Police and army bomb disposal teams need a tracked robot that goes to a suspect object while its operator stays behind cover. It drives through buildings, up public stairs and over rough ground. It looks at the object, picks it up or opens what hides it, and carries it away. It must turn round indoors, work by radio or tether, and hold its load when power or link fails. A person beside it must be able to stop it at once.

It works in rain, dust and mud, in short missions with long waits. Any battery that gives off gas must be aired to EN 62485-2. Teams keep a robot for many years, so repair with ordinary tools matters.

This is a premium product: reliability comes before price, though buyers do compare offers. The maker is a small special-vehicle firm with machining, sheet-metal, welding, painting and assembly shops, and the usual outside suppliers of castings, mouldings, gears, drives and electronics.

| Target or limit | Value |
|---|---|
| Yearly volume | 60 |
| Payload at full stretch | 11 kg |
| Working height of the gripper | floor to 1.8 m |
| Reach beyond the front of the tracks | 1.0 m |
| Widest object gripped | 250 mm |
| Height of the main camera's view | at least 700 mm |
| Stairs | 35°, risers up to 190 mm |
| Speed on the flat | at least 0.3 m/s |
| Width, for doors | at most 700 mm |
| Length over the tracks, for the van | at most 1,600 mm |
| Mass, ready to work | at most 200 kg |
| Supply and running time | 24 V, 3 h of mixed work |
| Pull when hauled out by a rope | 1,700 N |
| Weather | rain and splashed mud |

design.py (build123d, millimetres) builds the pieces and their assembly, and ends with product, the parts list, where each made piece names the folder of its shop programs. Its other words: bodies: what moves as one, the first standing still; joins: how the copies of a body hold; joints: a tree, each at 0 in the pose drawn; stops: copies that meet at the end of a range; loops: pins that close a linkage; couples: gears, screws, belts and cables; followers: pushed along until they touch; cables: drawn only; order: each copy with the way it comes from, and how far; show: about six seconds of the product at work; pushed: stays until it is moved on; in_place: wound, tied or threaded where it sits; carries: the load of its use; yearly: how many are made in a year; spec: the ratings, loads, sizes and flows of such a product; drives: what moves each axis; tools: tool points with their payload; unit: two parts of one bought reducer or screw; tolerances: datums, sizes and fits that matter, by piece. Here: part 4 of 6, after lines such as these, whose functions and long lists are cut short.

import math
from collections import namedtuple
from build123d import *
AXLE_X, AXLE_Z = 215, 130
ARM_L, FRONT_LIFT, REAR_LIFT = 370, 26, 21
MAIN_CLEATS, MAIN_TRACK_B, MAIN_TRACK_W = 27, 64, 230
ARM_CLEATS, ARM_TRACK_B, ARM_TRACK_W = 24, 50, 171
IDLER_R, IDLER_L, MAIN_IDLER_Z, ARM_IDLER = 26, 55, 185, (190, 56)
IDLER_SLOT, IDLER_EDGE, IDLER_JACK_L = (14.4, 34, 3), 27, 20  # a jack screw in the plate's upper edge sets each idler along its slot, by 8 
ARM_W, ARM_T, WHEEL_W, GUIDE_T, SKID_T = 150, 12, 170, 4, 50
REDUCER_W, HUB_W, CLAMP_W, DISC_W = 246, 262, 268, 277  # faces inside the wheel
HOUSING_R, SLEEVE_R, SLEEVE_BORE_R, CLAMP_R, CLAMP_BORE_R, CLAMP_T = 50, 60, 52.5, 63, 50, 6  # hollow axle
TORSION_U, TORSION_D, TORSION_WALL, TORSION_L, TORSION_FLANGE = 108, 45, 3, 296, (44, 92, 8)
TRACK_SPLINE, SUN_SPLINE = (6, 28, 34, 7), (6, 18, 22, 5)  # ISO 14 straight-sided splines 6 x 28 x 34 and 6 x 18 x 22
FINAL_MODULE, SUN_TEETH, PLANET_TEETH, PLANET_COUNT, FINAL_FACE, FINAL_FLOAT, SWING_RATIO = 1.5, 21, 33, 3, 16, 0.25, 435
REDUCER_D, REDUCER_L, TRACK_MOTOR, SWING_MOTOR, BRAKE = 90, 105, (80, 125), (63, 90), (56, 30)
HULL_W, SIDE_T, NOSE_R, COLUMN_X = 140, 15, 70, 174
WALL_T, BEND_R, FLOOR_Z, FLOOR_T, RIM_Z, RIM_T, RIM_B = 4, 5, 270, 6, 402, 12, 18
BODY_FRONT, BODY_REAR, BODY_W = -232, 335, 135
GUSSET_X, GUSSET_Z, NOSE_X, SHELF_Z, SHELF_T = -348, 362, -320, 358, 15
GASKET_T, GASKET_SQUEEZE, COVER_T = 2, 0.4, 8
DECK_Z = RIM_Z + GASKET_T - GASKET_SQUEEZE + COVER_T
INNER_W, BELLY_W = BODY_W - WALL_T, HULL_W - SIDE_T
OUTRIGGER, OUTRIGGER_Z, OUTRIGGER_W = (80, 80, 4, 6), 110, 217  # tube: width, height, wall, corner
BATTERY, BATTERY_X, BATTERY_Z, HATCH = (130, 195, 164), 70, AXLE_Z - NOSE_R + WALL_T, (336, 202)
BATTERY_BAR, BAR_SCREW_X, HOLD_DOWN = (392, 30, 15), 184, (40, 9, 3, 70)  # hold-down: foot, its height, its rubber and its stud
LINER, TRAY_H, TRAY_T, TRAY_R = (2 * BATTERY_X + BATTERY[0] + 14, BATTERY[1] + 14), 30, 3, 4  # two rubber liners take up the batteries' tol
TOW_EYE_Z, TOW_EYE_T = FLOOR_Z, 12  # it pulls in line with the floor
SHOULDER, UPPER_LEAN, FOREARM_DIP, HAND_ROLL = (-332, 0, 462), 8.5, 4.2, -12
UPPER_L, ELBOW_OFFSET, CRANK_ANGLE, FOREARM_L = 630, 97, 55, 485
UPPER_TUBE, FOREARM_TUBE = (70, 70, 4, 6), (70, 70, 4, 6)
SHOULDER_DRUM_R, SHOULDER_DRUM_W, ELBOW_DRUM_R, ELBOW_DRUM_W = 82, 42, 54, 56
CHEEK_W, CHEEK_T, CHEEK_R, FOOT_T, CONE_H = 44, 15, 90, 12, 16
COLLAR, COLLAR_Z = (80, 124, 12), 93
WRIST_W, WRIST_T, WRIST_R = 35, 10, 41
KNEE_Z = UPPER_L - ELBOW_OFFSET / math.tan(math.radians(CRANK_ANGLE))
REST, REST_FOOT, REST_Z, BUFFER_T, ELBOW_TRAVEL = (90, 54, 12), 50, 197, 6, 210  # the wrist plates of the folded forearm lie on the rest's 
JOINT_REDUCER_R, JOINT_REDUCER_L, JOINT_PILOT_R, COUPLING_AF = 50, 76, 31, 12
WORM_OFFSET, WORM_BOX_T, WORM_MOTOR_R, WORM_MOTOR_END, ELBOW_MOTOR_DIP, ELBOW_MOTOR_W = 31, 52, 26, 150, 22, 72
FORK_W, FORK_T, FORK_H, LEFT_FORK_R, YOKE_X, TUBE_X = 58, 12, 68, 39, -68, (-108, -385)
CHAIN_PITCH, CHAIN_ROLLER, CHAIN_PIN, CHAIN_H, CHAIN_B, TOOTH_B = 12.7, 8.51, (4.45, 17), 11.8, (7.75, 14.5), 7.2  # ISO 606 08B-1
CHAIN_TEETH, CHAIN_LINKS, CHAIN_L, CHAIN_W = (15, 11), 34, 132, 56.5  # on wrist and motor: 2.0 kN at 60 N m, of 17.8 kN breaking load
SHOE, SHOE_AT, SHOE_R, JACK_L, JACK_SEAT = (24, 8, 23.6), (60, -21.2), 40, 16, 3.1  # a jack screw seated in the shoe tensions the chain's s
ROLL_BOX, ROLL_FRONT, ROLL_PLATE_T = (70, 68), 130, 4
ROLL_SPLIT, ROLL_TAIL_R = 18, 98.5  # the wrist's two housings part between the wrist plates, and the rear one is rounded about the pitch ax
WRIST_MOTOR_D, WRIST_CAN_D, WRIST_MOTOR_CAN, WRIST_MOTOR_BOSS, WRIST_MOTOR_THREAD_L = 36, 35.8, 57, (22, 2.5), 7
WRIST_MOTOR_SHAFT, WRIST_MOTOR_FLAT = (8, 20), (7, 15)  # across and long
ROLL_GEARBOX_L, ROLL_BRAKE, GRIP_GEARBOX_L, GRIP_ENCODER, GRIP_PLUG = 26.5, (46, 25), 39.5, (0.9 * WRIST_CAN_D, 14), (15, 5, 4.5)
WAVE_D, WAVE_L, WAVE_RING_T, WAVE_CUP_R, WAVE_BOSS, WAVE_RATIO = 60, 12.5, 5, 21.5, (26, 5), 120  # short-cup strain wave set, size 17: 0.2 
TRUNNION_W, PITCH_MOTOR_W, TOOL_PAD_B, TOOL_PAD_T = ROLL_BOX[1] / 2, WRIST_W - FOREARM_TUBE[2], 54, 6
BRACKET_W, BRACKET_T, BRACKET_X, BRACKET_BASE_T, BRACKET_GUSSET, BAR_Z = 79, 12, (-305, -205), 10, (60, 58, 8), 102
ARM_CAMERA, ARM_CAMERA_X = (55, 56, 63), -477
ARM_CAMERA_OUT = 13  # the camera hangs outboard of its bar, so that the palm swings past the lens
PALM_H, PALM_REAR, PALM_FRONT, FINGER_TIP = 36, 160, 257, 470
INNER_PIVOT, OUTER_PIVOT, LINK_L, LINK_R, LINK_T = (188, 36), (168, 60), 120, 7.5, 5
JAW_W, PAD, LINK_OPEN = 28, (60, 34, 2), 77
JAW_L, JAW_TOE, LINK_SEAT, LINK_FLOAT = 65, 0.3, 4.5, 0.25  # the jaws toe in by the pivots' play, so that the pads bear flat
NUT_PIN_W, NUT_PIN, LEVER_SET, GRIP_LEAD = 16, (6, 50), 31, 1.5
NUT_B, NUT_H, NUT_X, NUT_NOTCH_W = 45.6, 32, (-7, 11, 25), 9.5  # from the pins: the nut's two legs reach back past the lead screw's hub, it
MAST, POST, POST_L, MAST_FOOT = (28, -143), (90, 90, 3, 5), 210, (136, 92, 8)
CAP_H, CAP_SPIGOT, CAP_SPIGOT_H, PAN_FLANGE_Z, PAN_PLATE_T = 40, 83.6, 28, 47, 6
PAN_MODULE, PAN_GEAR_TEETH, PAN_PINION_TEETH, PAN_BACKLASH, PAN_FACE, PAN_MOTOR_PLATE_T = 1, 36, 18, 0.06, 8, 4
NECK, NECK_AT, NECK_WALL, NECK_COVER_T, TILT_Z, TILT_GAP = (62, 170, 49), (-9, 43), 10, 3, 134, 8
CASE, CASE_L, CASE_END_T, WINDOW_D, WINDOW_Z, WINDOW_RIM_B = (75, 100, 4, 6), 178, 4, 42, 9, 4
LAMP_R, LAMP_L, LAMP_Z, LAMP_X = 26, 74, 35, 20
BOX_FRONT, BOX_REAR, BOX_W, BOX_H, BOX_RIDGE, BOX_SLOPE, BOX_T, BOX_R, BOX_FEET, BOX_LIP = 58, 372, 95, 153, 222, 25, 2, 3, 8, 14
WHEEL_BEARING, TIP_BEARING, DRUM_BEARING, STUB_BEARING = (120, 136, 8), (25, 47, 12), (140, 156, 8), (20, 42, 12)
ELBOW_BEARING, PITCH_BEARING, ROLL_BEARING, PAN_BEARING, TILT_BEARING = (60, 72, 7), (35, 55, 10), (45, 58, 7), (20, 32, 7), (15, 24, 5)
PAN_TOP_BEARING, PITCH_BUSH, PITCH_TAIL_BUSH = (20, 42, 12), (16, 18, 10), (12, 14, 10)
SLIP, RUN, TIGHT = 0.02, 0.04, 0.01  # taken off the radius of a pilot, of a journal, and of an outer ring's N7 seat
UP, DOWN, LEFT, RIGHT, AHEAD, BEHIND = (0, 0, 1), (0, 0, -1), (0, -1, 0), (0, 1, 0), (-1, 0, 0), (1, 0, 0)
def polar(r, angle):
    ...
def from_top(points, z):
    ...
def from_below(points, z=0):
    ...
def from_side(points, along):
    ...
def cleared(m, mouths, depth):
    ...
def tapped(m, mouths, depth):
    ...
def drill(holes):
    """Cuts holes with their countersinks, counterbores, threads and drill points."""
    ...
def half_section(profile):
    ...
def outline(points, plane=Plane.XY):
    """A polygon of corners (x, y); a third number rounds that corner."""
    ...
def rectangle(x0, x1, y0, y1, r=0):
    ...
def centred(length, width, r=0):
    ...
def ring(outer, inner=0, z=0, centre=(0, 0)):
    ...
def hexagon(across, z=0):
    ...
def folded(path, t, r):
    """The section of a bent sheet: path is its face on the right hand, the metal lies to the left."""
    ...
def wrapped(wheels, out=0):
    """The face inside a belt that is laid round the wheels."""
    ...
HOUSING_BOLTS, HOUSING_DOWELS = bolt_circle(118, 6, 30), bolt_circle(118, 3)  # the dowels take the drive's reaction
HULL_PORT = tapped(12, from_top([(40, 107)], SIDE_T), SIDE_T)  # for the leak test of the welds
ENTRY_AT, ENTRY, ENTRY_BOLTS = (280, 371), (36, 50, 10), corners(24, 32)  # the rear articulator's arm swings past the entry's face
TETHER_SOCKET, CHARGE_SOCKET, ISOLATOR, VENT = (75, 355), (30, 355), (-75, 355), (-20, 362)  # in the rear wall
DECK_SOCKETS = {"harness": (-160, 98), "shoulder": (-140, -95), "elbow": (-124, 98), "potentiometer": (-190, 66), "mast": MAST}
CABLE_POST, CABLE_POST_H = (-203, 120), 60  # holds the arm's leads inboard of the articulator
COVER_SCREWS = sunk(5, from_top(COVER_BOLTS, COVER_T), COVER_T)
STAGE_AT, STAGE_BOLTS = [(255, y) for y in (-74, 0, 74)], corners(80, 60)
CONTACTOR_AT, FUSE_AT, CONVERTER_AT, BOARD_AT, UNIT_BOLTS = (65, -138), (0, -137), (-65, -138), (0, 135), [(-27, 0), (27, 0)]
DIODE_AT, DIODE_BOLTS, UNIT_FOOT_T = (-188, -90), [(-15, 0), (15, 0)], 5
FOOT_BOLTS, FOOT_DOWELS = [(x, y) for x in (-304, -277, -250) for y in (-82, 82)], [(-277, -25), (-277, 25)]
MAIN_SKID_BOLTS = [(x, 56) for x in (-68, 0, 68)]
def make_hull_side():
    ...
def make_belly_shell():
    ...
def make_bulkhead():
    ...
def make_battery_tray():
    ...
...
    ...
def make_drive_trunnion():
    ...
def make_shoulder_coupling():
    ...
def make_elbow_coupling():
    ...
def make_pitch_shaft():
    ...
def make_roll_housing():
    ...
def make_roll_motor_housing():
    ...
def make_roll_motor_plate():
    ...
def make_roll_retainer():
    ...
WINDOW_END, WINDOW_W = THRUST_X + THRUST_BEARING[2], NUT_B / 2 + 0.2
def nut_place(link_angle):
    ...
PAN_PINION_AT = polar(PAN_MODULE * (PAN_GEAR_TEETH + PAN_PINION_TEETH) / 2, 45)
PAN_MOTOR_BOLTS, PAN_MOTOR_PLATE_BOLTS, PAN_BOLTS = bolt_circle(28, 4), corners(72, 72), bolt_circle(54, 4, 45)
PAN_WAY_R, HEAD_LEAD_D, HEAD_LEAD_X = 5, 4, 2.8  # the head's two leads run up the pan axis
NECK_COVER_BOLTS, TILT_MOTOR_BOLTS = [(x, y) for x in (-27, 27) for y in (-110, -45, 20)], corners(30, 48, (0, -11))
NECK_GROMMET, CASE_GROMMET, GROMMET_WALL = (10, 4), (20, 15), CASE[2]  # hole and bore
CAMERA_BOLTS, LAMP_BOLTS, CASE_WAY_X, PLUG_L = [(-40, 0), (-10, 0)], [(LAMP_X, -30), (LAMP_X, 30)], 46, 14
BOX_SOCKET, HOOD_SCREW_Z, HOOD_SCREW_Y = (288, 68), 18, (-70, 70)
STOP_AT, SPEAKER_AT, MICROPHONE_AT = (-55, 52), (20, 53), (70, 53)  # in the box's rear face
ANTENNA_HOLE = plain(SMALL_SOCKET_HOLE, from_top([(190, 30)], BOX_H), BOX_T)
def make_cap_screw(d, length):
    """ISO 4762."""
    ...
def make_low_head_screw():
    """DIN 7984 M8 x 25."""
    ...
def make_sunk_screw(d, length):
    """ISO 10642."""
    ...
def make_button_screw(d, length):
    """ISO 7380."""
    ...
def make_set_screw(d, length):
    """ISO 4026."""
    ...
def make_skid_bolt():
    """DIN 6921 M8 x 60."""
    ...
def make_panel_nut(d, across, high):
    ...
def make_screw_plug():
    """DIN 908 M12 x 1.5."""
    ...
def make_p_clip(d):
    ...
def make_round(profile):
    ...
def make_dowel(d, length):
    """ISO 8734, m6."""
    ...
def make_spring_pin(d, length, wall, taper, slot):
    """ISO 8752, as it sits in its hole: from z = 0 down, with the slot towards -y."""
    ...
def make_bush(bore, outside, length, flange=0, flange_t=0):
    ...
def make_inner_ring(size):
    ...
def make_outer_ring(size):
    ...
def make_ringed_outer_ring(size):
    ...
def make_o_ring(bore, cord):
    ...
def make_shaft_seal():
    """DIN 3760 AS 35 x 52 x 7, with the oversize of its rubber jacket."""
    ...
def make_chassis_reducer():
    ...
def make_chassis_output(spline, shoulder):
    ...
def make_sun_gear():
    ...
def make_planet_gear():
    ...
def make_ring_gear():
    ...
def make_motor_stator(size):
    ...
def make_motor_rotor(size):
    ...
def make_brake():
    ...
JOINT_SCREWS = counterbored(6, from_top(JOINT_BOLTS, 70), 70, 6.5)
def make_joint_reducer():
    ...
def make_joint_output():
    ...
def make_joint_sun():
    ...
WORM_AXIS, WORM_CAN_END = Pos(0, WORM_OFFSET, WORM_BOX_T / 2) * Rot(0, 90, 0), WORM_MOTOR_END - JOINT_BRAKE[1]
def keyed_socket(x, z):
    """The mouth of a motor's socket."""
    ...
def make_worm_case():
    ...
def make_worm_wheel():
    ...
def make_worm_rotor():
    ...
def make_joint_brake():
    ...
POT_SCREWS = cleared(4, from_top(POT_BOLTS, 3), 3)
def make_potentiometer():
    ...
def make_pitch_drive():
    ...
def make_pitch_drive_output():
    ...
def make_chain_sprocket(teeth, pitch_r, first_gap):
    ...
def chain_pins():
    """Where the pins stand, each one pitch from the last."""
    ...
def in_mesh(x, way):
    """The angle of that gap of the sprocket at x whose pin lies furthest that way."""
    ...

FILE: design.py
def make_chain():
    inside, outside = CHAIN_B
    with BuildPart() as chain:
        extrude(wrapped(CHAIN_WHEELS, CHAIN_H / 2), outside / 2, both=True)
        extrude(wrapped(CHAIN_WHEELS, -CHAIN_H / 2), outside / 2, both=True, mode=Mode.SUBTRACT)
        extrude(wrapped(CHAIN_WHEELS, CHAIN_H), inside / 2, both=True, mode=Mode.SUBTRACT)
        with Locations(chain_pins()):
            Cylinder(CHAIN_ROLLER / 2, outside)
            Cylinder(CHAIN_PIN[0] / 2, CHAIN_PIN[1])
    return chain.part


WRIST_MOTOR_TAPS, FLEXSPLINE_TAPS = tapped(3, from_top(WRIST_MOTOR_BOLTS, 0), WRIST_MOTOR_THREAD_L), tapped(4, from_top(FLEXSPLINE_BOLTS, WAVE_L), WAVE_BOSS[1])
PAN_MOTOR_TAPS, TILT_MOTOR_TAPS = tapped(3, from_top(PAN_MOTOR_BOLTS, 0), 8), tapped(4, from_top(TILT_MOTOR_BOLTS, 0), 8)
PAN_GEAR_MOTOR, GRIP_PLUG_AT = (36, 110), Pos(0, -0.2 * WRIST_CAN_D)


def make_gear_motor(d, length, boss, shaft, taps):
    with BuildPart() as case:
        revolve(half_section([(shaft / 2 + 0.05, 3), (boss / 2 - SLIP, 3, 0.4), (boss / 2 - SLIP, 0), (d / 2, 0, 0.4), (d / 2, -0.45 * length), (d / 2 - 1, -0.45 * length),
                              (d / 2 - 1, 8 - length, 1), (d / 3, 8 - length), (d / 3, -length, 1), (0, -length), (0, -12), (shaft / 2 + 0.05, -12)]), Axis.Z)
        extrude(keyed_socket(d / 3 - 4, -length), 6, mode=Mode.SUBTRACT)
        drill(taps)
    return case.part


def make_wrist_gearbox(length):
    with BuildPart() as box:
        extrude(ring(WRIST_MOTOR_D / 2), -length)
        chamfer(box.edges(), 0.4)
        for z in (-WRIST_MOTOR_THREAD_L - 1, 2 - length):
            extrude(ring(WRIST_MOTOR_D / 2, WRIST_MOTOR_D / 2 - 0.4, z), 0.5, mode=Mode.SUBTRACT)  # joints of front cover, ring gear and motor flange
        extrude(ring(WRIST_MOTOR_BOSS[0] / 2), WRIST_MOTOR_BOSS[1])
        drill(WRIST_MOTOR_TAPS)
        Cylinder(WRIST_MOTOR_SHAFT[0] / 2 + 0.1, 2 * WRIST_MOTOR_THREAD_L, mode=Mode.SUBTRACT)
    return box.part


def wrist_motor(gearbox, tail):
    """The motor behind a gearbox of that length, with its brake or encoder."""
    end = -gearbox - WRIST_MOTOR_CAN
    with BuildPart() as motor:
        extrude(ring(WRIST_CAN_D / 2, z=end), WRIST_MOTOR_CAN)
        fillet(motor.edges().group_by(Axis.Z)[0], 0.03 * WRIST_CAN_D)
        extrude(ring(WRIST_CAN_D / 2 + 0.08, z=end + 0.15 * WRIST_MOTOR_CAN), 0.6 * WRIST_MOTOR_CAN)  # flux ring rolled round the can
        extrude(ring(tail[0] / 2, z=end), -tail[1])
    return motor.part


def make_roll_motor():
    return wrist_motor(ROLL_GEARBOX_L, ROLL_BRAKE)


def make_grip_motor():
    motor, back = wrist_motor(GRIP_GEARBOX_L, GRIP_ENCODER), Plane.XY.offset(-GRIP_MOTOR_L)
    with BuildPart() as case:
        add(motor)
        extrude(GRIP_PLUG_AT * outline(centred(*GRIP_PLUG[:2]), back), -GRIP_PLUG[2])
        extrude(GRIP_PLUG_AT * outline(centred(13, 3.6), back.offset(-1)), -GRIP_PLUG[2], mode=Mode.SUBTRACT)
    return case.part


def make_wrist_motor_shaft():
    (d, length), (across, flat) = WRIST_MOTOR_SHAFT, WRIST_MOTOR_FLAT
    with BuildPart() as shaft:
        revolve(half_section([(0, -WRIST_MOTOR_THREAD_L), (d / 2, -WRIST_MOTOR_THREAD_L), (d / 2, length, 0.4), (0, length)]), Axis.Z)
        extrude(outline(rectangle(across - d / 2, d, -d, d), Plane.XY.offset(length)), -flat, mode=Mode.SUBTRACT)
    return shaft.part


def make_grip_motor_plug():
    with BuildPart() as plug:
        extrude(ring(SPINDLE_BORE_R - 0.1), GRIP_PLUG_ROOM - 0.2)
        extrude(GRIP_PLUG_AT * outline(centred(GRIP_PLUG[0] + 0.2, GRIP_PLUG[1] + 0.2), Plane.XY.offset(GRIP_PLUG_ROOM)), -GRIP_PLUG[2] - 0.2, mode=Mode.SUBTRACT)
    return plug.part


def make_encoder_reader():
    r = ROLL_WAY_D / 2 - RUN
    return make_round([(0, -ENCODER_READER_L), (r, -ENCODER_READER_L), (r, 0, 0.5), (0, 0)])


def make_circular_spline():
    with BuildPart() as spline:
        revolve(half_section([(WAVE_CUP_R + 0.1, 0), (WAVE_D / 2 - SLIP, 0, 0.3), (WAVE_D / 2 - SLIP, WAVE_RING_T, 0.3), (WAVE_CUP_R + 0.1, WAVE_RING_T)]), Axis.Z)
        drill(cleared(3, from_below(WAVE_BOLTS), WAVE_RING_T))
    return spline.part


def make_flexspline():
    r, boss, foot, floor = WAVE_CUP_R, WAVE_BOSS[0] / 2 - SLIP, WAVE_L - WAVE_BOSS[1], WAVE_L - 2
    with BuildPart() as cup:
        revolve(half_section([(r - 0.5, 0), (r, 0), (r, floor), (boss, floor), (boss, WAVE_L, 0.3), (5.5, WAVE_L), (5.5, foot), (boss, foot), (boss, floor - 0.5), (r - 0.5, floor - 0.5)]), Axis.Z)
        drill(FLEXSPLINE_TAPS)
    return cup.part


def make_wave_generator():
    with BuildPart() as cam:
        extrude(ring(WAVE_CUP_R - 0.6), WAVE_RING_T)
        extrude(ring(7), WAVE_L - WAVE_BOSS[1] - 0.5)
        with BuildSketch():
            Circle(4 + SLIP)
            with Locations((3 + SLIP, 0)):
                Rectangle(2, 8, align=(Align.MIN, Align.CENTER), mode=Mode.SUBTRACT)
        extrude(amount=WAVE_L, mode=Mode.SUBTRACT)
    return cam.part


def make_flatted_shaft(length):
    with BuildPart() as shaft:
        revolve(half_section([(0, -11.9), (3.99, -11.9), (3.99, length, 0.4), (0, length)]), Axis.Z)
        extrude(outline(rectangle(3, 5, -4, 4), Plane.XY.offset(length)), -12, mode=Mode.SUBTRACT)
    return shaft.part


def make_tilt_motor():
    can = make_round([(0, 38), (15.75, 38), (15.75, 92, 1.5), (6, 92), (6, 95), (0, 95)])
    with BuildPart() as case:
        extrude(outline(rectangle(-20, 20, -40, 18, 3)), -33)
        extrude(ring(6.5), 1)
        add(Pos(0, 0, -16.5) * Rot(90, 0, 0) * can)
        extrude(Pos(0, 0, -16.5) * Rot(90, 0, 0) * keyed_socket(10, 92), -5, mode=Mode.SUBTRACT)
        extrude(ring(4.05, z=1), -13, mode=Mode.SUBTRACT)
        drill(TILT_MOTOR_TAPS)
    return case.part


CAMERA_TAPS = tapped(5, from_below(CAMERA_BOLTS, CASE[2] - CASE[1] / 2), 10)
ARM_CAMERA_TAPS = tapped(4, from_side([(ARM_CAMERA[0] / 2, -ARM_CAMERA_OUT, z) for z in ARM_CAMERA_BOLTS], AHEAD), 13)
C_MOUNT = (25.4, 25.4 / 32)  # lens thread 1-32 UN
LAMP_SCREWS, LAMP_GROOVE_H = cleared(4, from_top(LAMP_BOLTS, 3), 3), 1.2


def make_zoom_camera():
    lens = make_round([(0, 0), (19, 0), (19, 14), (16, 14), (15, 11), (0, 12)])
    with BuildPart() as camera:
        extrude(outline(rectangle(-70, 40, -25, 25, 3), Plane.XY.offset(WINDOW_Z)), 28, both=True)
        extrude(outline(rectangle(-50, 0, -15, 15, 3)), CASE[2] - CASE[1] / 2)
        add(Pos(-70, 0, WINDOW_Z) * Rot(0, -90, 0) * lens)
        drill(CAMERA_TAPS)
    return camera.part


def make_arm_camera():
    with BuildPart() as camera:
        extrude(outline(centred(*ARM_CAMERA[:2], 4)), ARM_CAMERA[2])
        extrude(ring(C_MOUNT[0] / 2, z=ARM_CAMERA[2]), -5, mode=Mode.SUBTRACT)
        drill(ARM_CAMERA_TAPS)
    return camera.part


def make_arm_camera_lens():
    with BuildPart() as lens:
        extrude(ring(ARM_CAMERA[0] / 2 - 0.5), 4)  # round, so that it turns under the bracket's bar
        revolve(half_section([(0, -4), (C_MOUNT[0] / 2, -4), (C_MOUNT[0] / 2, 0), (21, 0), (21, 16), (22, 16), (22, 38), (21, 38), (21, 62), (23, 62), (23, 74, 1),
                              (19, 74), (18, 68), (0, 70)]), Axis.Z)
    return lens.part


def make_lamp_can():
    can = make_round([(0, 0), (LAMP_R - 9, 0), (LAMP_R - 3, 4), (LAMP_R - 1, 12), (LAMP_R - 1, LAMP_L - 8), (LAMP_R - 5, LAMP_L - 8), (15, LAMP_L - 26), (5, LAMP_L - 36), (0, LAMP_L - 36)])
    with BuildPart() as lamp:
        extrude(outline(rectangle(LAMP_X - 13, LAMP_X + 13, -36, 36, 5)), 3)
        extrude(ring(9, centre=(LAMP_X, 0)), LAMP_Z - 15)
        add(Pos(LAMP_X + LAMP_L / 2, 0, LAMP_Z) * Rot(0, -90, 0) * can)
        extrude(ring(7.9, 5.7, centre=(LAMP_X, 0)), LAMP_GROOVE_H, mode=Mode.SUBTRACT)
        drill(LAMP_SCREWS)
    return lamp.part


BATTERY_POSTS = [(-34, -70), (-34, 70)]
BATTERY_HANDLE = [(y, BATTERY[2] + z) for y, z in ((-60, 0), (-60, 25), (60, 25), (60, 0))]


def make_battery():
    with BuildPart() as battery:
        extrude(outline(centred(*BATTERY[:2], 6)), BATTERY[2])
        for post in BATTERY_POSTS:
            extrude(ring(8, z=BATTERY[2], centre=post), 8)
        extrude(outline(folded(BATTERY_HANDLE, 3, 8), Plane.YZ.offset(32)), 9, both=True)
    return battery.part


def make_hold_down():
    d, high, rubber, stud = HOLD_DOWN
    with BuildPart() as foot:
        revolve(half_section([(0, rubber), (d / 2, rubber), (d / 2, rubber + 2), (7, high), (4, high), (4, high + stud, 0.8), (0, high + stud)]), Axis.Z)
        extrude(hexagon(4, high + stud), -4, mode=Mode.SUBTRACT)
    return foot.part


def make_hold_down_pad():
    with BuildPart() as pad:
        extrude(ring(HOLD_DOWN[0] / 2), HOLD_DOWN[2])
    return pad.part


def make_power_stage():
    with BuildPart() as stage:
        extrude(outline(centred(90, 72, 3)), UNIT_FOOT_T)
        extrude(outline(centred(62, 72)), 44)
        extrude(outline(centred(86, 46)), 24)  # terminal strips
        with Locations([(0, y, 44) for y in range(-28, 29, 8)]):
            Box(62, 4, 24, mode=Mode.SUBTRACT)
        drill(cleared(4, from_below(STAGE_BOLTS), UNIT_FOOT_T))
    return stage.part


def make_flanged_unit(length, width, height, bolts=UNIT_BOLTS):
    with BuildPart() as unit:
        extrude(outline(centred(2 * bolts[1][0] + 10, width, 4)), UNIT_FOOT_T)
        extrude(outline(centred(length, width, 4)), height)
        drill(cleared(4, from_below(bolts), UNIT_FOOT_T))
    return unit.part


def make_standoff(d, across, high, stud):
    with BuildPart() as standoff:
        extrude(hexagon(across), high)
        extrude(ring(d / 2), -stud)
        extrude(ring(d / 2, z=high), -stud - 1, mode=Mode.SUBTRACT)
    return standoff.part


def make_socket(d=20):
    r = d / 2
    return make_round([(0, -14), (r, -14, 0.5), (r, 0), (r + 4, 0), (r + 4, 3, 0.5), (r - 1, 3), (r - 1, 14), (r - 3, 14), (r - 3, 4), (0, 4)])


def make_socket_cap(d=20):
    r = d / 2
    return make_round([(r - 1, 3), (r + 2, 3, 0.5), (r + 2, 18, 1), (0, 18), (0, 15), (r - 1, 15)])


def make_antenna():
    return make_round([(0, -14), (8, -14, 0.5), (8, 0), (18, 0), (18, 10), (15, 14), (13, 50, 4), (0, 50)])


STRAIGHT_PLUG_H = 44


def make_straight_plug():
    return make_round([(9, 4), (12, 4, 0.5), (12, 17, 0.5), (10, 17), (10, 34), (7, STRAIGHT_PLUG_H), (0, STRAIGHT_PLUG_H), (0, 14), (9, 14)])


def make_vent():
    with BuildPart() as vent:
        revolve(half_section([(0, -10), (16, -10, 0.5), (16, 17), (0, 17)]), Axis.Z)
        extrude(hexagon(36), 3)
        extrude(ring(13, z=-10), 27, mode=Mode.SUBTRACT)
        with BuildSketch(Plane.XY.offset(8)):
            with PolarLocations(14, 6):
                Rectangle(8, 10)
        extrude(amount=9, mode=Mode.SUBTRACT)
        revolve(half_section([(0, 17), (21, 17), (21, 8), (23, 8), (23, 20, 2), (0, 20)]), Axis.Z)
    return vent.part


def make_grommet(hole, bore):
    r, lip, far = hole / 2, hole / 2 + 2, -GROMMET_WALL
    return make_round([(bore / 2, 1.5), (lip, 1.5, 1), (lip, 0), (r, 0), (r, far), (lip, far), (lip, far - 1.5, 1), (bore / 2, far - 1.5)])


def make_membrane_grommet(hole, bore):
    rim = make_grommet(hole, bore)
    with BuildPart() as grommet:
        extrude(ring(bore / 2, z=-GROMMET_WALL / 2), 0.5, both=True)
        with Locations((0, 0, -GROMMET_WALL / 2)):
            Cylinder(HEAD_LEAD_D / 2, bore, rotation=(0, -45, 0), mode=Mode.SUBTRACT)
        add(rim)
    return grommet.part


def make_angled_plug():
    boot = make_round([(0, 0), (8, 0), (8, 22), (5, 40), (0, 40)])
    with BuildPart() as plug:
        revolve(half_section([(9, 4), (12, 4, 0.5), (12, 17, 0.5), (10, 17), (10, 36, 3), (0, 36), (0, 14), (9, 14)]), Axis.Z)
        add(Pos(0, 0, 26) * Rot(90, 0, 0) * boot)
    return plug.part


def make_gland(d, cable):
    with BuildPart() as gland:
        revolve(half_section([(cable / 2, -8), (d / 2, -8), (d / 2, 0), (d / 2 - 0.4, 0), (d / 2 - 0.4, 5.5), (d / 2 + 2.5, 5.5), (d / 2 + 2.5, 13 + 0.75 * d, 3),
                              (cable / 2, 13 + 0.75 * d)]), Axis.Z)
        extrude(hexagon(d + 3), 3.5)
        extrude(ring(cable / 2), 3.5, mode=Mode.SUBTRACT)
    return gland.part


def make_stop_button():
    return make_round([(0, -16), (11, -16), (11, 0), (15, 0), (15, 10, 1), (10, 10), (10, 18), (20, 18, 1), (20, 27), (15, 32), (0, 34)])


def make_isolator():
    with BuildPart() as switch:
        extrude(outline(centred(36, 36, 3)), -42)
        extrude(ring(11), 14)
        extrude(outline(centred(6, 19, 2)), 32)
    return switch.part


def make_switch_block():
    with BuildPart() as block:
        extrude(outline(centred(36, 36, 3)), -42)
        extrude(ring(11), -16, mode=Mode.SUBTRACT)
    return block.part


def make_toggle():
    with BuildPart() as switch:
        extrude(outline(centred(13, 9), Plane.XY.offset(-BOX_T)), -14)
        revolve(half_section([(0, -BOX_T), (3, -BOX_T), (3, 5), (1.3, 5), (1.8, 16, 0.8), (0, 16)]), Axis.Z)
    return switch.part


# ================================================================ Places
SIDE, TO_RIGHT, ACROSS, FLIP = Location(Plane.XZ), Rot(-90, 0, 0), Location(Plane.YZ), Rot(180, 0, 0)
Station = namedtuple("Station", "name end side lift")
STATIONS = [Station("front left", -1, -1, FRONT_LIFT), Station("front right", -1, 1, FRONT_LIFT), Station("rear left", 1, -1, REAR_LIFT), Station("rear right", 1, 1, REAR_LIFT)]
TRACK_DRIVEN, SWING_DRIVEN = [s for s in STATIONS if s.end != s.side], [s for s in STATIONS if s.end == s.side]
PLUG_TURN = 180  # the drives' plugs look inward


def on_axle(s, w, turn=0, at=(0, 0)):
    """z points outboard at w; x is turned up from level; at lies on the articulator."""
    x, z, _ = Vector(at).rotate(Axis.Z, s.lift)
    dx, dz = polar(1, turn)
    return Location(Plane((s.end * (AXLE_X + x), s.side * w, AXLE_Z + z), (s.end * dx, 0, dz), (0, s.side, 0)))


def on_hub(s, w):
    return on_axle(s, w, s.lift + WHEEL_TURN)


def on_tip(s, w, turn=0):
    return on_axle(s, w, s.lift + turn, (ARM_L, 0))


def on_arm(s, w, t, turn=0):
    """For a plate from w to w + t whose y is the articulator's upper side."""
    return on_axle(s, w, s.lift + turn) if s.end != s.side else on_axle(s, w + t, s.lift + turn) * FLIP


def on_flank(side, w, x=0, z=0):
    return Location(Plane((x, side * w, z), (-side, 0, 0), (0, side, 0)))


def seats(place, holes):
    """Where the screws of these holes stand."""
    return [place * Plane(h.at, z_dir=-Vector(h.along)).offset(-h.bore_depth).location for h in holes]


HOUSINGS = [on_axle(s, BELLY_W, PLUG_TURN) for s in STATIONS]
TRACK_DRIVES, SWING_DRIVES = ([on_axle(s, REDUCER_W, PLUG_TURN) for s in driven] for driven in (TRACK_DRIVEN, SWING_DRIVEN))
CARRIERS, OUTPUT_PLATES = [on_axle(s, CARRIER_W, PLUG_TURN) for s in SWING_DRIVEN], [on_axle(s, CLAMP_W, s.lift) for s in SWING_DRIVEN]
GEAR_COVERS = [at * Pos(0, 0, CLAMP_T + RING_GEAR_T) for at in OUTPUT_PLATES]
IDLERS = [on_axle(s, ARM_W + ARM_T, s.lift + 180 * (s in SWING_DRIVEN), ARM_IDLER) for s in STATIONS] + [on_flank(side, OUTRIGGER_W + ARM_T, 0, MAIN_IDLER_Z) for side in (-1, 1)]
IDLER_JACKS = [at * Pos(0, IDLER_BOSS_R + IDLER_JACK_L, -ARM_T / 2) * TO_RIGHT for at in IDLERS]
TORSION_FLANGES = [on_axle(s, ARM_W - TORSION_FLANGE[2], s.lift, (TORSION_U, 0)) for s in STATIONS]
ARM_TRACKS, MAIN_TRACKS = [on_arm(s, ARM_TRACK_W, ARM_TRACK_B) for s in STATIONS], [Pos(0, y, AXLE_Z) * SIDE for y in (-MAIN_TRACK_W, MAIN_TRACK_W + MAIN_TRACK_B)]
FLOOR, COVER, DECK, FOOT = Pos(0, 0, FLOOR_Z + FLOOR_T), Pos(0, 0, DECK_Z - COVER_T), Pos(0, 0, DECK_Z), Pos(0, 0, SHELF_Z)
LEFT_CHEEK, RIGHT_CHEEK = Pos(SHOULDER) * Pos(0, -CHEEK_W, 0), Pos(SHOULDER) * Pos(0, CHEEK_W + CHEEK_T, 0)
CONE = LEFT_CHEEK * SIDE * Pos(0, 0, CHEEK_T)
UPPER = Pos(SHOULDER) * Rot(0, -UPPER_LEAN, 0)
DRUM = UPPER * Pos(0, -SHOULDER_DRUM_W, 0) * TO_RIGHT
ELBOW = Pos((UPPER * Pos(-ELBOW_OFFSET, 0, UPPER_L)).position)
ELBOW_DRUM_AT = ELBOW * Rot(0, ELBOW_MOTOR_DIP, 0) * Pos(0, -ELBOW_DRUM_W, 0) * TO_RIGHT
FORE = ELBOW * Rot(0, -FOREARM_DIP, 0)
JOINT_REDUCERS = [LEFT_CHEEK * TO_RIGHT, ELBOW * Rot(0, ELBOW_MOTOR_DIP, 0) * Pos(0, JOINT_REDUCER_L - FORK_W, 0) * SIDE]
JOINT_OUTPUTS = [UPPER * Pos(0, -CHEEK_W, 0) * TO_RIGHT, FORE * Pos(0, JOINT_REDUCER_L - FORK_W, 0) * SIDE]
WORM_DRIVES = [CONE * Pos(0, 0, CONE_H), ELBOW_DRUM_AT * Pos(0, 0, ELBOW_DRUM_L)]
LEFT_FORK, RIGHT_FORK = FORE * Pos(0, -FORK_W, 0) * SIDE, FORE * Pos(0, FORK_W + FORK_T, 0) * SIDE
WRIST = FORE * Pos(-FOREARM_L, 0, 0)
WRIST_LEFT, WRIST_RIGHT = WRIST * SIDE, WRIST * TO_RIGHT
FORWARD = Location(Plane((0, 0, 0), UP, AHEAD))
HAND = WRIST * FORWARD
ROLL_RETAINER, ROLL_DRIVE = HAND * Pos(0, 0, ROLL_FRONT), HAND * Pos(0, 0, ROLL_MOTOR_Z)
ROLL = HAND * Rot(0, 0, HAND_ROLL)
GRIP_DRIVE, THRUST_SEAT = ROLL * Pos(0, 0, SPINDLE_FRONT), ROLL * Pos(0, 0, WINDOW_END) * FLIP
GRIP = ROLL * Location(Plane((0, 0, 0), UP, BEHIND))
JAWS, LINK_LEVELS = [GRIP, GRIP * FLIP], (PALM_H / 2 + LINK_FLOAT, -PALM_H / 2 - LINK_FLOAT - LINK_T)
SLIDE_BLOCKS = [at * Pos(nut_place(0), NUT_PIN_W) * Rot(0, 0, -LEVER_SET) * Rot(a, 0, 0) * Pos(0, 0, NUT_H / 2 + 0.1) for at in JAWS for a in (0, 180)]
PAD_AT = Pos(FINGER_TIP, JAW_W + PAD[2] - JAW_TOE) * Rot(0, 0, -math.degrees(math.atan(JAW_TOE / JAW_L))) * Pos(-PAD[0] / 2, 0) * SIDE
BRACKET = FORE * Pos(0, BRACKET_W + BRACKET_T, 0) * SIDE
ARM_CAMERA_AT = FORE * Pos(ARM_CAMERA_X, BRACKET_W + BRACKET_T / 2 + ARM_CAMERA_OUT, BAR_Z - ARM_CAMERA[0] / 2) * FORWARD
TOOL_FACE = FORE * Pos(0, 0, WRIST_W + TOOL_PAD_T)
DECK_PLUGS = {name: DECK * Pos(*at) for name, at in DECK_SOCKETS.items()}
HATCH_SEAT = FORE * Pos(ARM_HATCH_X, WRIST_W, 0) * TO_RIGHT
HATCH_AT = HATCH_SEAT * Pos(0, 0, GASKET_T - GASKET_SQUEEZE)
ARM_PLUGS = [HATCH_AT * Pos(*at, ARM_HATCH[2]) for at in ARM_SOCKETS]
HARNESS_CLIPS = [DECK * Pos(*CABLE_POST, CABLE_POST_H) * Rot(0, 0, 90)] + [UPPER * Location(Plane(h.at, AHEAD, RIGHT)) for h in UPPER_TUBE_HOLES]
LEAD_CLIP = FORE * Location(Plane(FOREARM_CLIP, UP, RIGHT))
LEAD_GLANDS_AT = seats(HATCH_AT, ARM_HATCH_GLAND) + seats(HAND, ROLL_ENTRY)
CHAIN_COVER = WRIST_LEFT * Pos(0, 0, WRIST_W + WRIST_T)
CHAIN_SHOE = CHAIN_COVER * Pos(*SHOE_AT, JACK_HOLE[0].at[2])
POST_AT = DECK * Pos(*MAST, MAST_FOOT[2])
CAP = POST_AT * Pos(0, 0, POST_L - CAP_SPIGOT_H)
PAN_MOTOR = CAP * Pos(*PAN_PINION_AT, -PAN_MOTOR_PLATE_T)
PINION_TURN = Rot(0, 0, 225)  # a tooth points at the pan gear
PAN_PLATE = CAP * Pos(0, 0, PAN_FLANGE_Z)
TILT = PAN_PLATE * Pos(*NECK_AT, PAN_PLATE_T + TILT_Z) * SIDE
CAMERA = Pos(TILT.position) * Pos(0, -TILT_GAP - CASE[0] / 2, 0)
LAMP = CAMERA * Pos(0, 0, CASE[1] / 2)
LAMP_FRONT = LAMP * Pos(LAMP_X - LAMP_L / 2, 0, LAMP_Z) * FORWARD
BOX = DECK * Pos(0, 0, BOX_FEET)
BOX_PLUG = BOX * Pos(BOX_SOCKET[0], -BOX_W, BOX_SOCKET[1]) * SIDE * Rot(0, 0, 10)
ENTRY_SEAT = Pos(ENTRY_AT[0], -BODY_W, ENTRY_AT[1]) * SIDE
WALL_ENTRY = ENTRY_SEAT * Pos(0, 0, GASKET_T - GASKET_SQUEEZE)
HULL_SIDES = [on_flank(side, BELLY_W, 0, AXLE_Z) for side in (-1, 1)]
BAR, ANTENNA = FLOOR * Pos(0, 0, BATTERY_BAR[2] / 2), seats(BOX, ANTENNA_HOLE)[0]
HOLD_DOWNS = [Pos(x, 0, BATTERY_Z + BATTERY[2] - GASKET_SQUEEZE) for x in (-BATTERY_X, BATTERY_X)]
TETHER, CHARGE, ISOLATOR_AT, VENT_AT = (Pos(BODY_REAR, *at) * ACROSS for at in (TETHER_SOCKET, CHARGE_SOCKET, ISOLATOR, VENT))
STOP, SPEAKER, MICROPHONE = (BOX * Pos(BOX_REAR, *at) * ACROSS for at in (STOP_AT, SPEAKER_AT, MICROPHONE_AT))


def on_circle(p, z):
    """A place on a bolt circle, with y along the circle: in the line of a torque's load."""
    return Pos(*p, z) * Rot(0, 0, math.degrees(math.atan2(p[1], p[0])))


def each(part, places):
    return [place * part for place in places]


if __name__ == "__main__":
    assembly = Compound(children=[
        *each(make_hull_side(), HULL_SIDES),  # Hull side
        *each(make_screw_plug(), [seats(at, HULL_PORT)[0] for at in HULL_SIDES]),  # Hull plug
        *each(make_belly_shell(), [Pos(0, 0, AXLE_Z) * Rot(0, 0, a) for a in (180, 0)]),  # Belly shell
        *each(make_bulkhead(), [Pos(x, 0, AXLE_Z + NOSE_R) * ACROSS for x in (-COLUMN_X, COLUMN_X - WALL_T)]),  # Bulkhead
        *each(make_battery_tray(), [Pos(0, 0, BATTERY_Z) * Rot(0, 0, a) for a in (180, 0)]),  # Battery tray
        *each(make_battery_liner(), [Pos(0, 0, BATTERY_Z + z) for z in (0, TRAY_H / 2)]),  # Battery liner
        Pos(0, 0, FLOOR_Z) * make_hull_floor(),  # Hull floor-1
        Pos(0, 0, FLOOR_Z) * make_left_wall(),  # Left wall-1
        Pos(0, 0, FLOOR_Z) * make_right_wall(),  # Right wall-1
        Pos(BODY_FRONT, 0, FLOOR_Z) * ACROSS * make_front_wall(),  # Front wall-1
        Pos(BODY_REAR - WALL_T, 0, FLOOR_Z) * ACROSS * make_rear_wall(),  # Rear wall-1
        Pos(BODY_REAR, 0, TOW_EYE_Z) * make_tow_eye(),  # Tow eye-1
        Pos(NOSE_X, 0, FLOOR_Z) * ACROSS * make_nose_plate(),  # Nose plate-1
        Pos(0, 0, SHELF_Z - SHELF_T) * make_shoulder_deck(),  # Shoulder deck-1
        Pos(0, 0, RIM_Z - RIM_T) * make_hull_rim(),  # Hull rim-1
        Pos(0, 0, RIM_Z) * make_cover_gasket(),  # Cover gasket-1
        COVER * make_top_cover(),  # Top cover-1
        *each(make_sunk_screw(5, 16), seats(COVER, COVER_SCREWS)),  # Cover screw
        *each(make_outrigger_tube(), [on_flank(side, HULL_W, 0, OUTRIGGER_Z) for side in (-1, 1)]),  # Outrigger tube
        *each(make_outrigger_plate(), [on_flank(side, OUTRIGGER_W) for side in (-1, 1)]),  # Outrigger plate

        *each(make_gear_housing(), HOUSINGS),  # Gear housing
        *each(make_sunk_screw(6, 16), [p for at in HOUSINGS for p in seats(at, HOUSING_SCREWS)]),  # Gear housing screw
        *each(make_sunk_screw(6, 25), [p for s in TRACK_DRIVEN for p in seats(on_axle(s, BELLY_W, PLUG_TURN), REDUCER_SCREWS)]),  # Reducer screw
        *each(make_dowel(8, 20), [at * Pos(*p, HOUSING_FLANGE_Z - 20.5) for at in HOUSINGS for p in HOUSING_DOWELS]),  # Gear housing pin

        *each(make_spring_pin(*REDUCER_PIN), [at * on_circle(p, REDUCER_Z - 9 + REDUCER_PIN[1]) for at in HOUSINGS for p in REDUCER_PINS]),  # Reducer pin
        *each(make_o_ring(97, 2), [at * Pos(0, 0, sum(HOUSING_GROOVE[1:]) / 2) for at in HOUSINGS]),  # Housing O-ring
        *each(make_o_ring(89, 2), [at * Pos(0, 0, sum(REDUCER_GROOVE[1:]) / 2) for at in HOUSINGS]),  # Reducer O-ring
        *each(make_shaft_seal(), [at * Pos(0, 0, SEAL_Z) for at in HOUSINGS]),  # Shaft seal
        *each(make_chassis_reducer(), TRACK_DRIVES),  # Track reducer
        *each(make_chassis_output(TRACK_SPLINE, HUB_W - REDUCER_W - 1), [on_hub(s, REDUCER_W) for s in TRACK_DRIVEN]),  # Track output shaft
        *each(make_motor_stator(TRACK_MOTOR), [at * Pos(0, 0, -REDUCER_L) for at in TRACK_DRIVES]),  # Track motor
        *each(make_motor_rotor(TRACK_MOTOR), [at * Pos(0, 0, -REDUCER_L) for at in TRACK_DRIVES]),  # Track rotor
        *each(make_brake(), [at * Pos(0, 0, -REDUCER_L - TRACK_MOTOR[1]) for at in TRACK_DRIVES]),  # Track brake and encoder
        *each(make_chassis_reducer(), SWING_DRIVES),  # Articulator reducer
        *each(make_chassis_output(SUN_SPLINE, FINAL_W + FINAL_FLOAT - REDUCER_W), SWING_DRIVES),  # Articulator output shaft
        *each(make_motor_stator(SWING_MOTOR), [at * Pos(0, 0, -REDUCER_L) for at in SWING_DRIVES]),  # Articulator motor
        *each(make_motor_rotor(SWING_MOTOR), [at * Pos(0, 0, -REDUCER_L) for at in SWING_DRIVES]),  # Articulator rotor
        *each(make_brake(), [at * Pos(0, 0, -REDUCER_L - SWING_MOTOR[1]) for at in SWING_DRIVES]),  # Articulator brake and encoder
        *each(make_planet_carrier(), CARRIERS),  # Planet carrier
        *each(make_sunk_screw(6, 40), [p for at in CARRIERS for p in seats(at, CARRIER_SCREWS)]),  # Carrier screw
        *each(make_dowel(8, 26), [at * Pos(*p, 1) for at in SWING_DRIVES for p in CARRIER_DOWELS]),  # Carrier pin
        *each(make_dowel(*PLANET_PIN), [at * Pos(*p) for at in CARRIERS for p in PLANETS]),  # Planet pin
        *each(make_sun_gear(), [at * Pos(0, 0, CARRIER_T + FINAL_FLOAT) for at in CARRIERS]),  # Sun gear
        *each(make_planet_gear(), [at * Pos(*p, CARRIER_T + FINAL_FLOAT) for at in CARRIERS for p in PLANETS]),  # Planet gear
        *each(make_ring_gear(), [at * Pos(0, 0, CLAMP_T) for at in OUTPUT_PLATES]),  # Ring gear
        *each(make_spring_pin(*RING_PIN), [at * on_circle(p, 1 + RING_PIN[1]) for at in OUTPUT_PLATES for p in RING_PINS]),  # Ring gear pin
        *each(make_gear_cover(), GEAR_COVERS),  # Gear cover
        *each(make_sunk_screw(4, 25), [p for at in GEAR_COVERS for p in seats(at, RING_SCREWS)]),  # Ring gear screw

        *each(make_swing_sleeve(), [on_axle(s, ARM_W, s.lift) for s in STATIONS]),  # Swing sleeve
        *each(make_bush(100.1, 105.08, 27, 115, 2.5), [on_axle(s, ARM_W) for s in STATIONS]),  # Sleeve flanged bush
        *each(make_bush(100.1, 105.08, BUSH_L), [on_axle(s, ARM_W + BUSH_END_Z - BUSH_L) for s in STATIONS]),  # Sleeve bush
        *each(make_articulator_arm(), [on_arm(s, ARM_W, ARM_T) for s in STATIONS]),  # Articulator arm
        *each(make_button_screw(6, 25), [p for s in STATIONS for p in seats(on_axle(s, ARM_W, s.lift), SLEEVE_SCREWS)]),  # Sleeve screw
        *each(make_dowel(6, 24), [on_axle(s, ARM_W + 1, s.lift) * Pos(*p) for s in STATIONS for p in SLEEVE_DOWELS]),  # Sleeve pin
        *each(make_inner_ring(WHEEL_BEARING), [on_axle(s, WHEEL_W + z) for s in STATIONS for z in WHEEL_BEARING_Z]),  # Wheel bearing inner ring
        *each(make_outer_ring(WHEEL_BEARING), [on_axle(s, WHEEL_W + z) for s in STATIONS for z in WHEEL_BEARING_Z]),  # Wheel bearing outer ring
        *each(make_wheel_spacer(), [on_axle(s, WHEEL_W + WHEEL_SPACER_Z) for s in STATIONS]),  # Wheel spacer
        *each(make_double_sprocket(), [on_hub(s, WHEEL_W) for s in STATIONS]),  # Double sprocket
        *each(make_wheel_guide_ring(), [on_hub(s, WHEEL_W - GUIDE_T) for s in STATIONS]),  # Wheel guide ring
        *each(make_sunk_screw(4, 12), [p for s in STATIONS for p in seats(on_hub(s, WHEEL_W - GUIDE_T), WHEEL_GUIDE_SCREWS)]),  # Wheel guide screw
        *each(make_output_plate(), OUTPUT_PLATES),  # Output plate
        *each(make_dowel(*FINAL_DOWEL), [at * Pos(*p, CLAMP_T - FINAL_DOWEL[1] - FINAL_FLOAT) for at in OUTPUT_PLATES for p in CLAMP_DOWELS]),  # Output plate pin
        *each(make_bearing_clamp_ring(), [on_axle(s, CLAMP_W, s.lift) for s in TRACK_DRIVEN]),  # Bearing clamp ring
        *each(make_sunk_screw(4, 16), [p for s in STATIONS for p in seats(on_axle(s, CLAMP_W, s.lift), CLAMP_SCREWS)]),  # Sleeve end screw
        *each(make_drive_hub(), [on_hub(s, HUB_W) for s in TRACK_DRIVEN]),  # Drive hub
        *each(make_drive_disc(), [on_hub(s, DISC_W) for s in TRACK_DRIVEN]),  # Drive disc
        *each(make_sunk_screw(6, 16), [p for s in TRACK_DRIVEN for p in seats(on_hub(s, DISC_W), DRIVE_SCREWS)]),  # Drive hub screw
        *each(make_wheel_disc(), [on_hub(s, DISC_W) for s in SWING_DRIVEN]),  # Wheel disc
        *each(make_sunk_screw(6, 12), [p for s in STATIONS for p in seats(on_hub(s, WHEEL_W), DISC_SCREWS)]),  # Disc screw
        *each(make_tip_axle(), [on_tip(s, ARM_W + ARM_T) for s in STATIONS]),  # Tip axle
        *each(make_button_screw(6, 20), [p for s in STATIONS for p in seats(on_axle(s, ARM_W, s.lift), TIP_AXLE_SCREWS)]),  # Tip axle screw
        *each(make_inner_ring(TIP_BEARING), [on_tip(s, WHEEL_W + z) for s in STATIONS for z in TIP_BEARING_Z]),  # Tip bearing inner ring
        *each(make_outer_ring(TIP_BEARING), [on_tip(s, WHEEL_W + z) for s in STATIONS for z in TIP_BEARING_Z]),  # Tip bearing outer ring
        *each(make_tip_sprocket(), [on_tip(s, WHEEL_W, TIP_TURN) for s in STATIONS]),  # Tip sprocket
        *each(make_tip_guide_ring(), [on_tip(s, WHEEL_W - GUIDE_T, TIP_TURN) for s in STATIONS]),  # Tip guide ring
        *each(make_sunk_screw(4, 12), [p for s in STATIONS for p in seats(on_tip(s, WHEEL_W - GUIDE_T, TIP_TURN), TIP_GUIDE_SCREWS)]),  # Tip guide screw
        *each(make_tip_cap(), [on_tip(s, WHEEL_W + TIP_HUB_Z[1]) for s in STATIONS]),  # Tip cap
        *each(make_sunk_screw(10, 25), [p for s in STATIONS for p in seats(on_tip(s, WHEEL_W + TIP_HUB_Z[1]), TIP_CAP_SCREW)]),  # Tip cap screw
        *each(make_arm_skid(), [on_arm(s, ARM_W + ARM_T, SKID_T, RUN_ANGLE) for s in STATIONS]),  # Arm skid
        *each(make_skid_bolt(), [on_axle(s, ARM_W + ARM_T + SKID_T, at=p) for s in STATIONS for p in ARM_SKID_TAPS]),  # Arm skid bolt
        *each(make_main_skid(), [on_flank(side, OUTRIGGER_W + ARM_T) for side in (-1, 1)]),  # Main skid
        *each(make_skid_bolt(), [on_flank(side, OUTRIGGER_W + ARM_T + SKID_T, *p) for side in (-1, 1) for p in MAIN_SKID_BOLTS]),  # Main skid bolt
        *each(make_torsion_tube(), [on_axle(s, 0, at=(TORSION_U, 0)) for s in SWING_DRIVEN]),  # Torsion tube
        *each(make_torsion_flange(), TORSION_FLANGES),  # Torsion flange
        *each(make_cap_screw(8, 20), [p for at in TORSION_FLANGES for p in seats(at, TORSION_SCREWS)]),  # Torsion screw
        *each(make_dowel(8, 20), [at * Pos(*p) for at in TORSION_FLANGES for p in TORSION_DOWELS]),  # Torsion pin
        *each(make_articulator_track(), ARM_TRACKS),  # Articulator track
        *each(make_track_cord(ARM_WHEELS, ARM_TRACK_B), ARM_TRACKS),  # Articulator track cord
        *each(make_main_track(), MAIN_TRACKS),  # Main track
        *each(make_track_cord(MAIN_WHEELS, MAIN_TRACK_B), MAIN_TRACKS),  # Main track cord
        *each(make_idler_axle(), IDLERS),  # Idler axle
        *each(make_idler_foot(), IDLERS),  # Idler foot
        *each(make_idler_roller(), [at * Pos(0, 0, IDLER_GAP) for at in IDLERS]),  # Idler roller
        *each(make_bush(25.12, 28.08, 21, 35, 1.5), [at * end for at in IDLERS for end in (Pos(0, 0, IDLER_GAP), Pos(0, 0, IDLER_GAP + IDLER_BORE_L) * FLIP)]),  # Idler bush
        *each(make_cap_screw(10, 60), [at * Pos(0, 0, IDLER_BOLT_Z) for at in IDLERS]),  # Idler bolt
        *each(make_idler_nut(), IDLERS),  # Idler nut
        *each(make_set_screw(6, IDLER_JACK_L), IDLER_JACKS),  # Idler jack screw

        FOOT * make_shoulder_foot(),  # Shoulder foot-1
        *each(make_cap_screw(10, 25), seats(FOOT, FOOT_SCREWS)),  # Shoulder bolt
        *each(make_dowel(8, 24), [FOOT * Pos(*p, -14) for p in FOOT_DOWELS]),  # Shoulder dowel
        LEFT_CHEEK * SIDE * make_drive_cheek(),  # Drive cheek-1
        RIGHT_CHEEK * SIDE * make_bearing_cheek(),  # Bearing cheek-1
        *each(make_low_head_screw(), seats(FOOT, CHEEK_SCREWS)),  # Cheek screw
        *each(make_dowel(6, 20), [FOOT * Pos(*p, FOOT_T - 10) for p in CHEEK_DOWELS]),  # Cheek pin
        CONE * make_motor_cone(),  # Motor cone-1
        *each(make_sunk_screw(5, 16), seats(CONE, CONE_SCREWS)),  # Cone screw
        *each(make_sunk_screw(6, 30), seats(CONE, CONE_WORM_SCREWS)),  # Shoulder motor screw
        *each(make_sunk_screw(6, 60), seats(ELBOW_DRUM_AT, ELBOW_WORM_SCREWS)),  # Elbow motor screw
        *each(make_worm_case(), WORM_DRIVES),  # Joint motor
        *each(make_worm_wheel(), WORM_DRIVES),  # Joint worm wheel
        *each(make_worm_rotor(), [at * WORM_AXIS for at in WORM_DRIVES]),  # Joint rotor
        *each(make_joint_brake(), [at * WORM_AXIS * Pos(0, 0, WORM_CAN_END) for at in WORM_DRIVES]),  # Joint brake and encoder
        *each(make_joint_reducer(), JOINT_REDUCERS),  # Joint reducer
        *each(make_joint_sun(), JOINT_REDUCERS),  # Joint reducer input
        *each(make_joint_output(), JOINT_OUTPUTS),  # Joint reducer output
        *each(make_cap_screw(6, 75), [p for at in JOINT_REDUCERS for p in seats(at, JOINT_SCREWS)]),  # Joint reducer screw
        JOINT_REDUCERS[0] * Pos(0, 0, 20) * FLIP * make_shoulder_coupling(),  # Shoulder coupling-1
        JOINT_REDUCERS[1] * Pos(0, 0, 20) * FLIP * make_elbow_coupling(),  # Elbow coupling-1
        DRUM * make_shoulder_drum(),  # Shoulder drum-1
        *each(make_sunk_screw(8, 25), seats(DRUM, SHOULDER_OUTPUT_SCREWS)),  # Shoulder output screw
        *each(make_spring_pin(*SHOULDER_PIN), [JOINT_OUTPUTS[0] * on_circle(p, JOINT_REDUCER_L - OUTPUT_PIN_IN + SHOULDER_PIN[1]) for p in OUTPUT_PINS]),  # Shoulder output pin
        DRUM * make_inner_ring(DRUM_BEARING),  # Drum bearing inner ring-1
        DRUM * make_outer_ring(DRUM_BEARING),  # Drum bearing outer ring-1
        DRUM * Pos(0, 0, STUB_Z) * make_inner_ring(STUB_BEARING),  # Stub bearing inner ring-1
        DRUM * Pos(0, 0, STUB_Z) * make_outer_ring(STUB_BEARING),  # Stub bearing outer ring-1
        RIGHT_CHEEK * TO_RIGHT * make_potentiometer(),  # Potentiometer-1
        RIGHT_CHEEK * TO_RIGHT * Pos(0, 0, -11) * make_round([(0, 0), (3.02, 0, 0.6), (3.02, 20.9), (0, 20.9)]),  # Potentiometer shaft-1
        *each(make_cap_screw(4, 12), seats(RIGHT_CHEEK * TO_RIGHT, POT_SCREWS)),  # Potentiometer screw
        UPPER * make_drum_saddle(),  # Drum saddle-1
        UPPER * Pos(0, 0, COLLAR_Z) * make_arm_base_plate(),  # Arm base plate-1
        UPPER * make_upper_arm_tube(),  # Upper arm tube-1
        UPPER * Pos(0, 0, KNEE_Z) * Rot(0, -CRANK_ANGLE, 0) * make_knee_tube(),  # Knee tube-1
        UPPER * Pos(-UPPER_TUBE[0] / 2, 0, REST_Z - REST[2] / 2) * Rot(0, 0, 90) * make_forearm_rest(),  # Forearm rest-1
        UPPER * Pos(-UPPER_TUBE[0] / 2 - REST[1] - BUFFER_T, 0, REST_Z) * ACROSS * make_forearm_buffer(),  # Forearm buffer-1
        ELBOW_DRUM_AT * make_elbow_drum(),  # Elbow drum-1
        ELBOW_DRUM_AT * Pos(0, 0, ELBOW_BEARING_Z) * make_inner_ring(ELBOW_BEARING),  # Elbow bearing inner ring-1
        ELBOW_DRUM_AT * Pos(0, 0, ELBOW_BEARING_Z) * make_outer_ring(ELBOW_BEARING),  # Elbow bearing outer ring-1
        DECK * Pos(*CABLE_POST) * make_standoff(5, 10, CABLE_POST_H, 7),  # Cable post-1
        *each(make_p_clip(BUNDLE_D), HARNESS_CLIPS),  # Harness clip
        LEAD_CLIP * make_p_clip(FOREARM_BUNDLE_D),  # Lead clip-1
        *each(make_button_screw(5, 8), [at * Pos(0, 0, 1.6) for at in (*HARNESS_CLIPS, LEAD_CLIP)]),  # Clip screw
        *each(make_gland(12, 6), LEAD_GLANDS_AT),  # Lead gland

        LEFT_FORK * make_left_fork_cheek(),  # Left fork cheek-1
        *each(make_cap_screw(8, 20), seats(LEFT_FORK, ELBOW_OUTPUT_SCREWS)),  # Elbow output screw
        *each(make_spring_pin(*ELBOW_PIN), [JOINT_OUTPUTS[1] * on_circle(p, JOINT_REDUCER_L - OUTPUT_PIN_IN + ELBOW_PIN[1]) for p in OUTPUT_PINS]),  # Elbow output pin
        RIGHT_FORK * make_right_fork_cheek(),  # Right fork cheek-1
        *each(make_low_head_screw(), seats(RIGHT_FORK, FORK_SCREWS)),  # Fork screw
        *each(make_dowel(6, 20), [RIGHT_FORK * Pos(*p, FORK_T - 10) for p in FORK_DOWELS]),  # Fork pin
        FORE * make_yoke(),  # Yoke-1
        FORE * make_forearm_tube(),  # Forearm tube-1
        *each(make_button_screw(6, 8), seats(FORE, FOREARM_DRAINS)),  # Forearm drain screw
        FORE * Pos(TUBE_X[1], 0, 0) * ACROSS * make_forearm_end_plug(),  # Forearm end plug-1
        HATCH_SEAT * make_hatch_gasket(),  # Hatch gasket-1
        HATCH_AT * make_forearm_hatch(),  # Forearm hatch-1
        *each(make_button_screw(4, 10), seats(HATCH_AT, ARM_HATCH_SCREWS)),  # Hatch screw
        *each(make_socket(), ARM_PLUGS),  # Forearm socket
        *each(make_straight_plug(), ARM_PLUGS),  # Forearm plug
        *each(make_panel_nut(20, 24, 4), [at * Pos(0, 0, -ARM_HATCH[2]) * FLIP for at in ARM_PLUGS]),  # Forearm socket nut
        WRIST_LEFT * Pos(0, 0, WRIST_W) * make_left_wrist_plate(),  # Left wrist plate-1
        WRIST_RIGHT * Pos(0, 0, WRIST_W) * make_right_wrist_plate(),  # Right wrist plate-1
        WRIST_LEFT * Pos(0, 0, PITCH_MOTOR_W) * make_pitch_drive(),  # Pitch motor-1
        WRIST_LEFT * Pos(CHAIN_L, 0, PITCH_MOTOR_W) * make_pitch_drive_output(),  # Pitch motor output-1
        *each(make_sunk_screw(6, 25), seats(WRIST_LEFT * Pos(0, 0, WRIST_W), PITCH_DRIVE_SCREWS)),  # Pitch motor screw
        WRIST_LEFT * Pos(CHAIN_L, 0, 0) * make_pitch_shaft(),  # Pitch shaft-1
        WRIST_LEFT * Pos(CHAIN_L, 0, WRIST_W) * make_bush(PITCH_BUSH[0], PITCH_BUSH[1] + 0.05, PITCH_BUSH[2]),  # Pitch shaft bush-1
        WRIST_RIGHT * Pos(CHAIN_L, 0, WRIST_W) * make_bush(PITCH_TAIL_BUSH[0], PITCH_TAIL_BUSH[1] + 0.05, PITCH_TAIL_BUSH[2]),  # Pitch tail bush-1
        WRIST_LEFT * Pos(0, 0, CHAIN_W) * make_chain_sprocket(CHAIN_TEETH[0], CHAIN_RADII[0], in_mesh(0, -1)),  # Wrist sprocket-1
        WRIST_LEFT * Pos(CHAIN_L, 0, CHAIN_W) * make_chain_sprocket(CHAIN_TEETH[1], CHAIN_RADII[1], in_mesh(CHAIN_L, 1)),  # Motor sprocket-1
        WRIST_LEFT * Pos(0, 0, CHAIN_W) * make_chain(),  # Wrist chain-1
        CHAIN_COVER * make_chain_cover(),  # Chain cover-1
        *each(make_sunk_screw(5, 40), seats(CHAIN_COVER, CHAIN_COVER_SCREWS)),  # Chain cover screw
        CHAIN_SHOE * make_chain_shoe(),  # Chain shoe-1
        seats(CHAIN_SHOE, SHOE_HOLE)[0] * Pos(0, 0, JACK_L - JACK_SEAT) * make_set_screw(8, JACK_L),  # Chain jack screw-1
        *each(make_inner_ring(PITCH_BEARING), [at * Pos(0, 0, PITCH_BEARING_W) * FLIP for at in (WRIST_LEFT, WRIST_RIGHT)]),  # Pitch bearing inner ring
        *each(make_ringed_outer_ring(PITCH_BEARING), [at * Pos(0, 0, PITCH_BEARING_W) * FLIP for at in (WRIST_LEFT, WRIST_RIGHT)]),  # Pitch bearing outer ring
        WRIST_LEFT * Pos(0, 0, TRUNNION_W) * make_drive_trunnion(),  # Drive trunnion-1
        WRIST_RIGHT * Pos(0, 0, TRUNNION_W) * make_plain_trunnion(),  # Plain trunnion-1
        WRIST_RIGHT * Pos(0, 0, PITCH_BEARING_W + PITCH_END_PLAY) * make_bush(*PITCH_SHIM),  # Pitch shim-1
        *each(make_cap_screw(4, 20), [p for at in (WRIST_LEFT, WRIST_RIGHT) for p in seats(at * Pos(0, 0, TRUNNION_W), TRUNNION_SCREWS)]),  # Trunnion screw
        *each(make_dowel(5, 20), [WRIST_LEFT * Pos(*p, TRUNNION_W - 10) for p in TRUNNION_DOWELS]),  # Trunnion pin
        HAND * make_roll_housing(),  # Roll housing-1
        HAND * make_roll_motor_housing(),  # Roll motor housing-1
        *each(make_cap_screw(5, 60), [HAND * Pos(*p, ROLL_SPLIT - ROLL_TIE_L) * FLIP for p in ROLL_PLATE_BOLTS]),  # Roll housing screw
        ROLL_RETAINER * make_roll_retainer(),  # Roll retainer-1
        *each(make_sunk_screw(4, 12), seats(ROLL_RETAINER, ROLL_PLATE_SCREWS)),  # Roll plate screw
        ROLL_DRIVE * make_roll_motor_plate(),  # Roll motor plate-1
        ROLL_DRIVE * make_wrist_gearbox(ROLL_GEARBOX_L),  # Roll gearbox-1
        ROLL_DRIVE * make_roll_motor(),  # Roll motor-1

        ROLL_DRIVE * make_wrist_motor_shaft(),  # Roll motor shaft-1
        *each(make_sunk_screw(3, 10), seats(ROLL_DRIVE, ROLL_MOTOR_SCREWS)),  # Roll motor screw
        HAND * Pos(0, 0, WAVE_Z) * make_circular_spline(),  # Circular spline-1
        HAND * Pos(0, 0, WAVE_Z) * make_wave_generator(),  # Wave generator-1
        ROLL * Pos(0, 0, WAVE_Z) * make_flexspline(),  # Flexspline-1
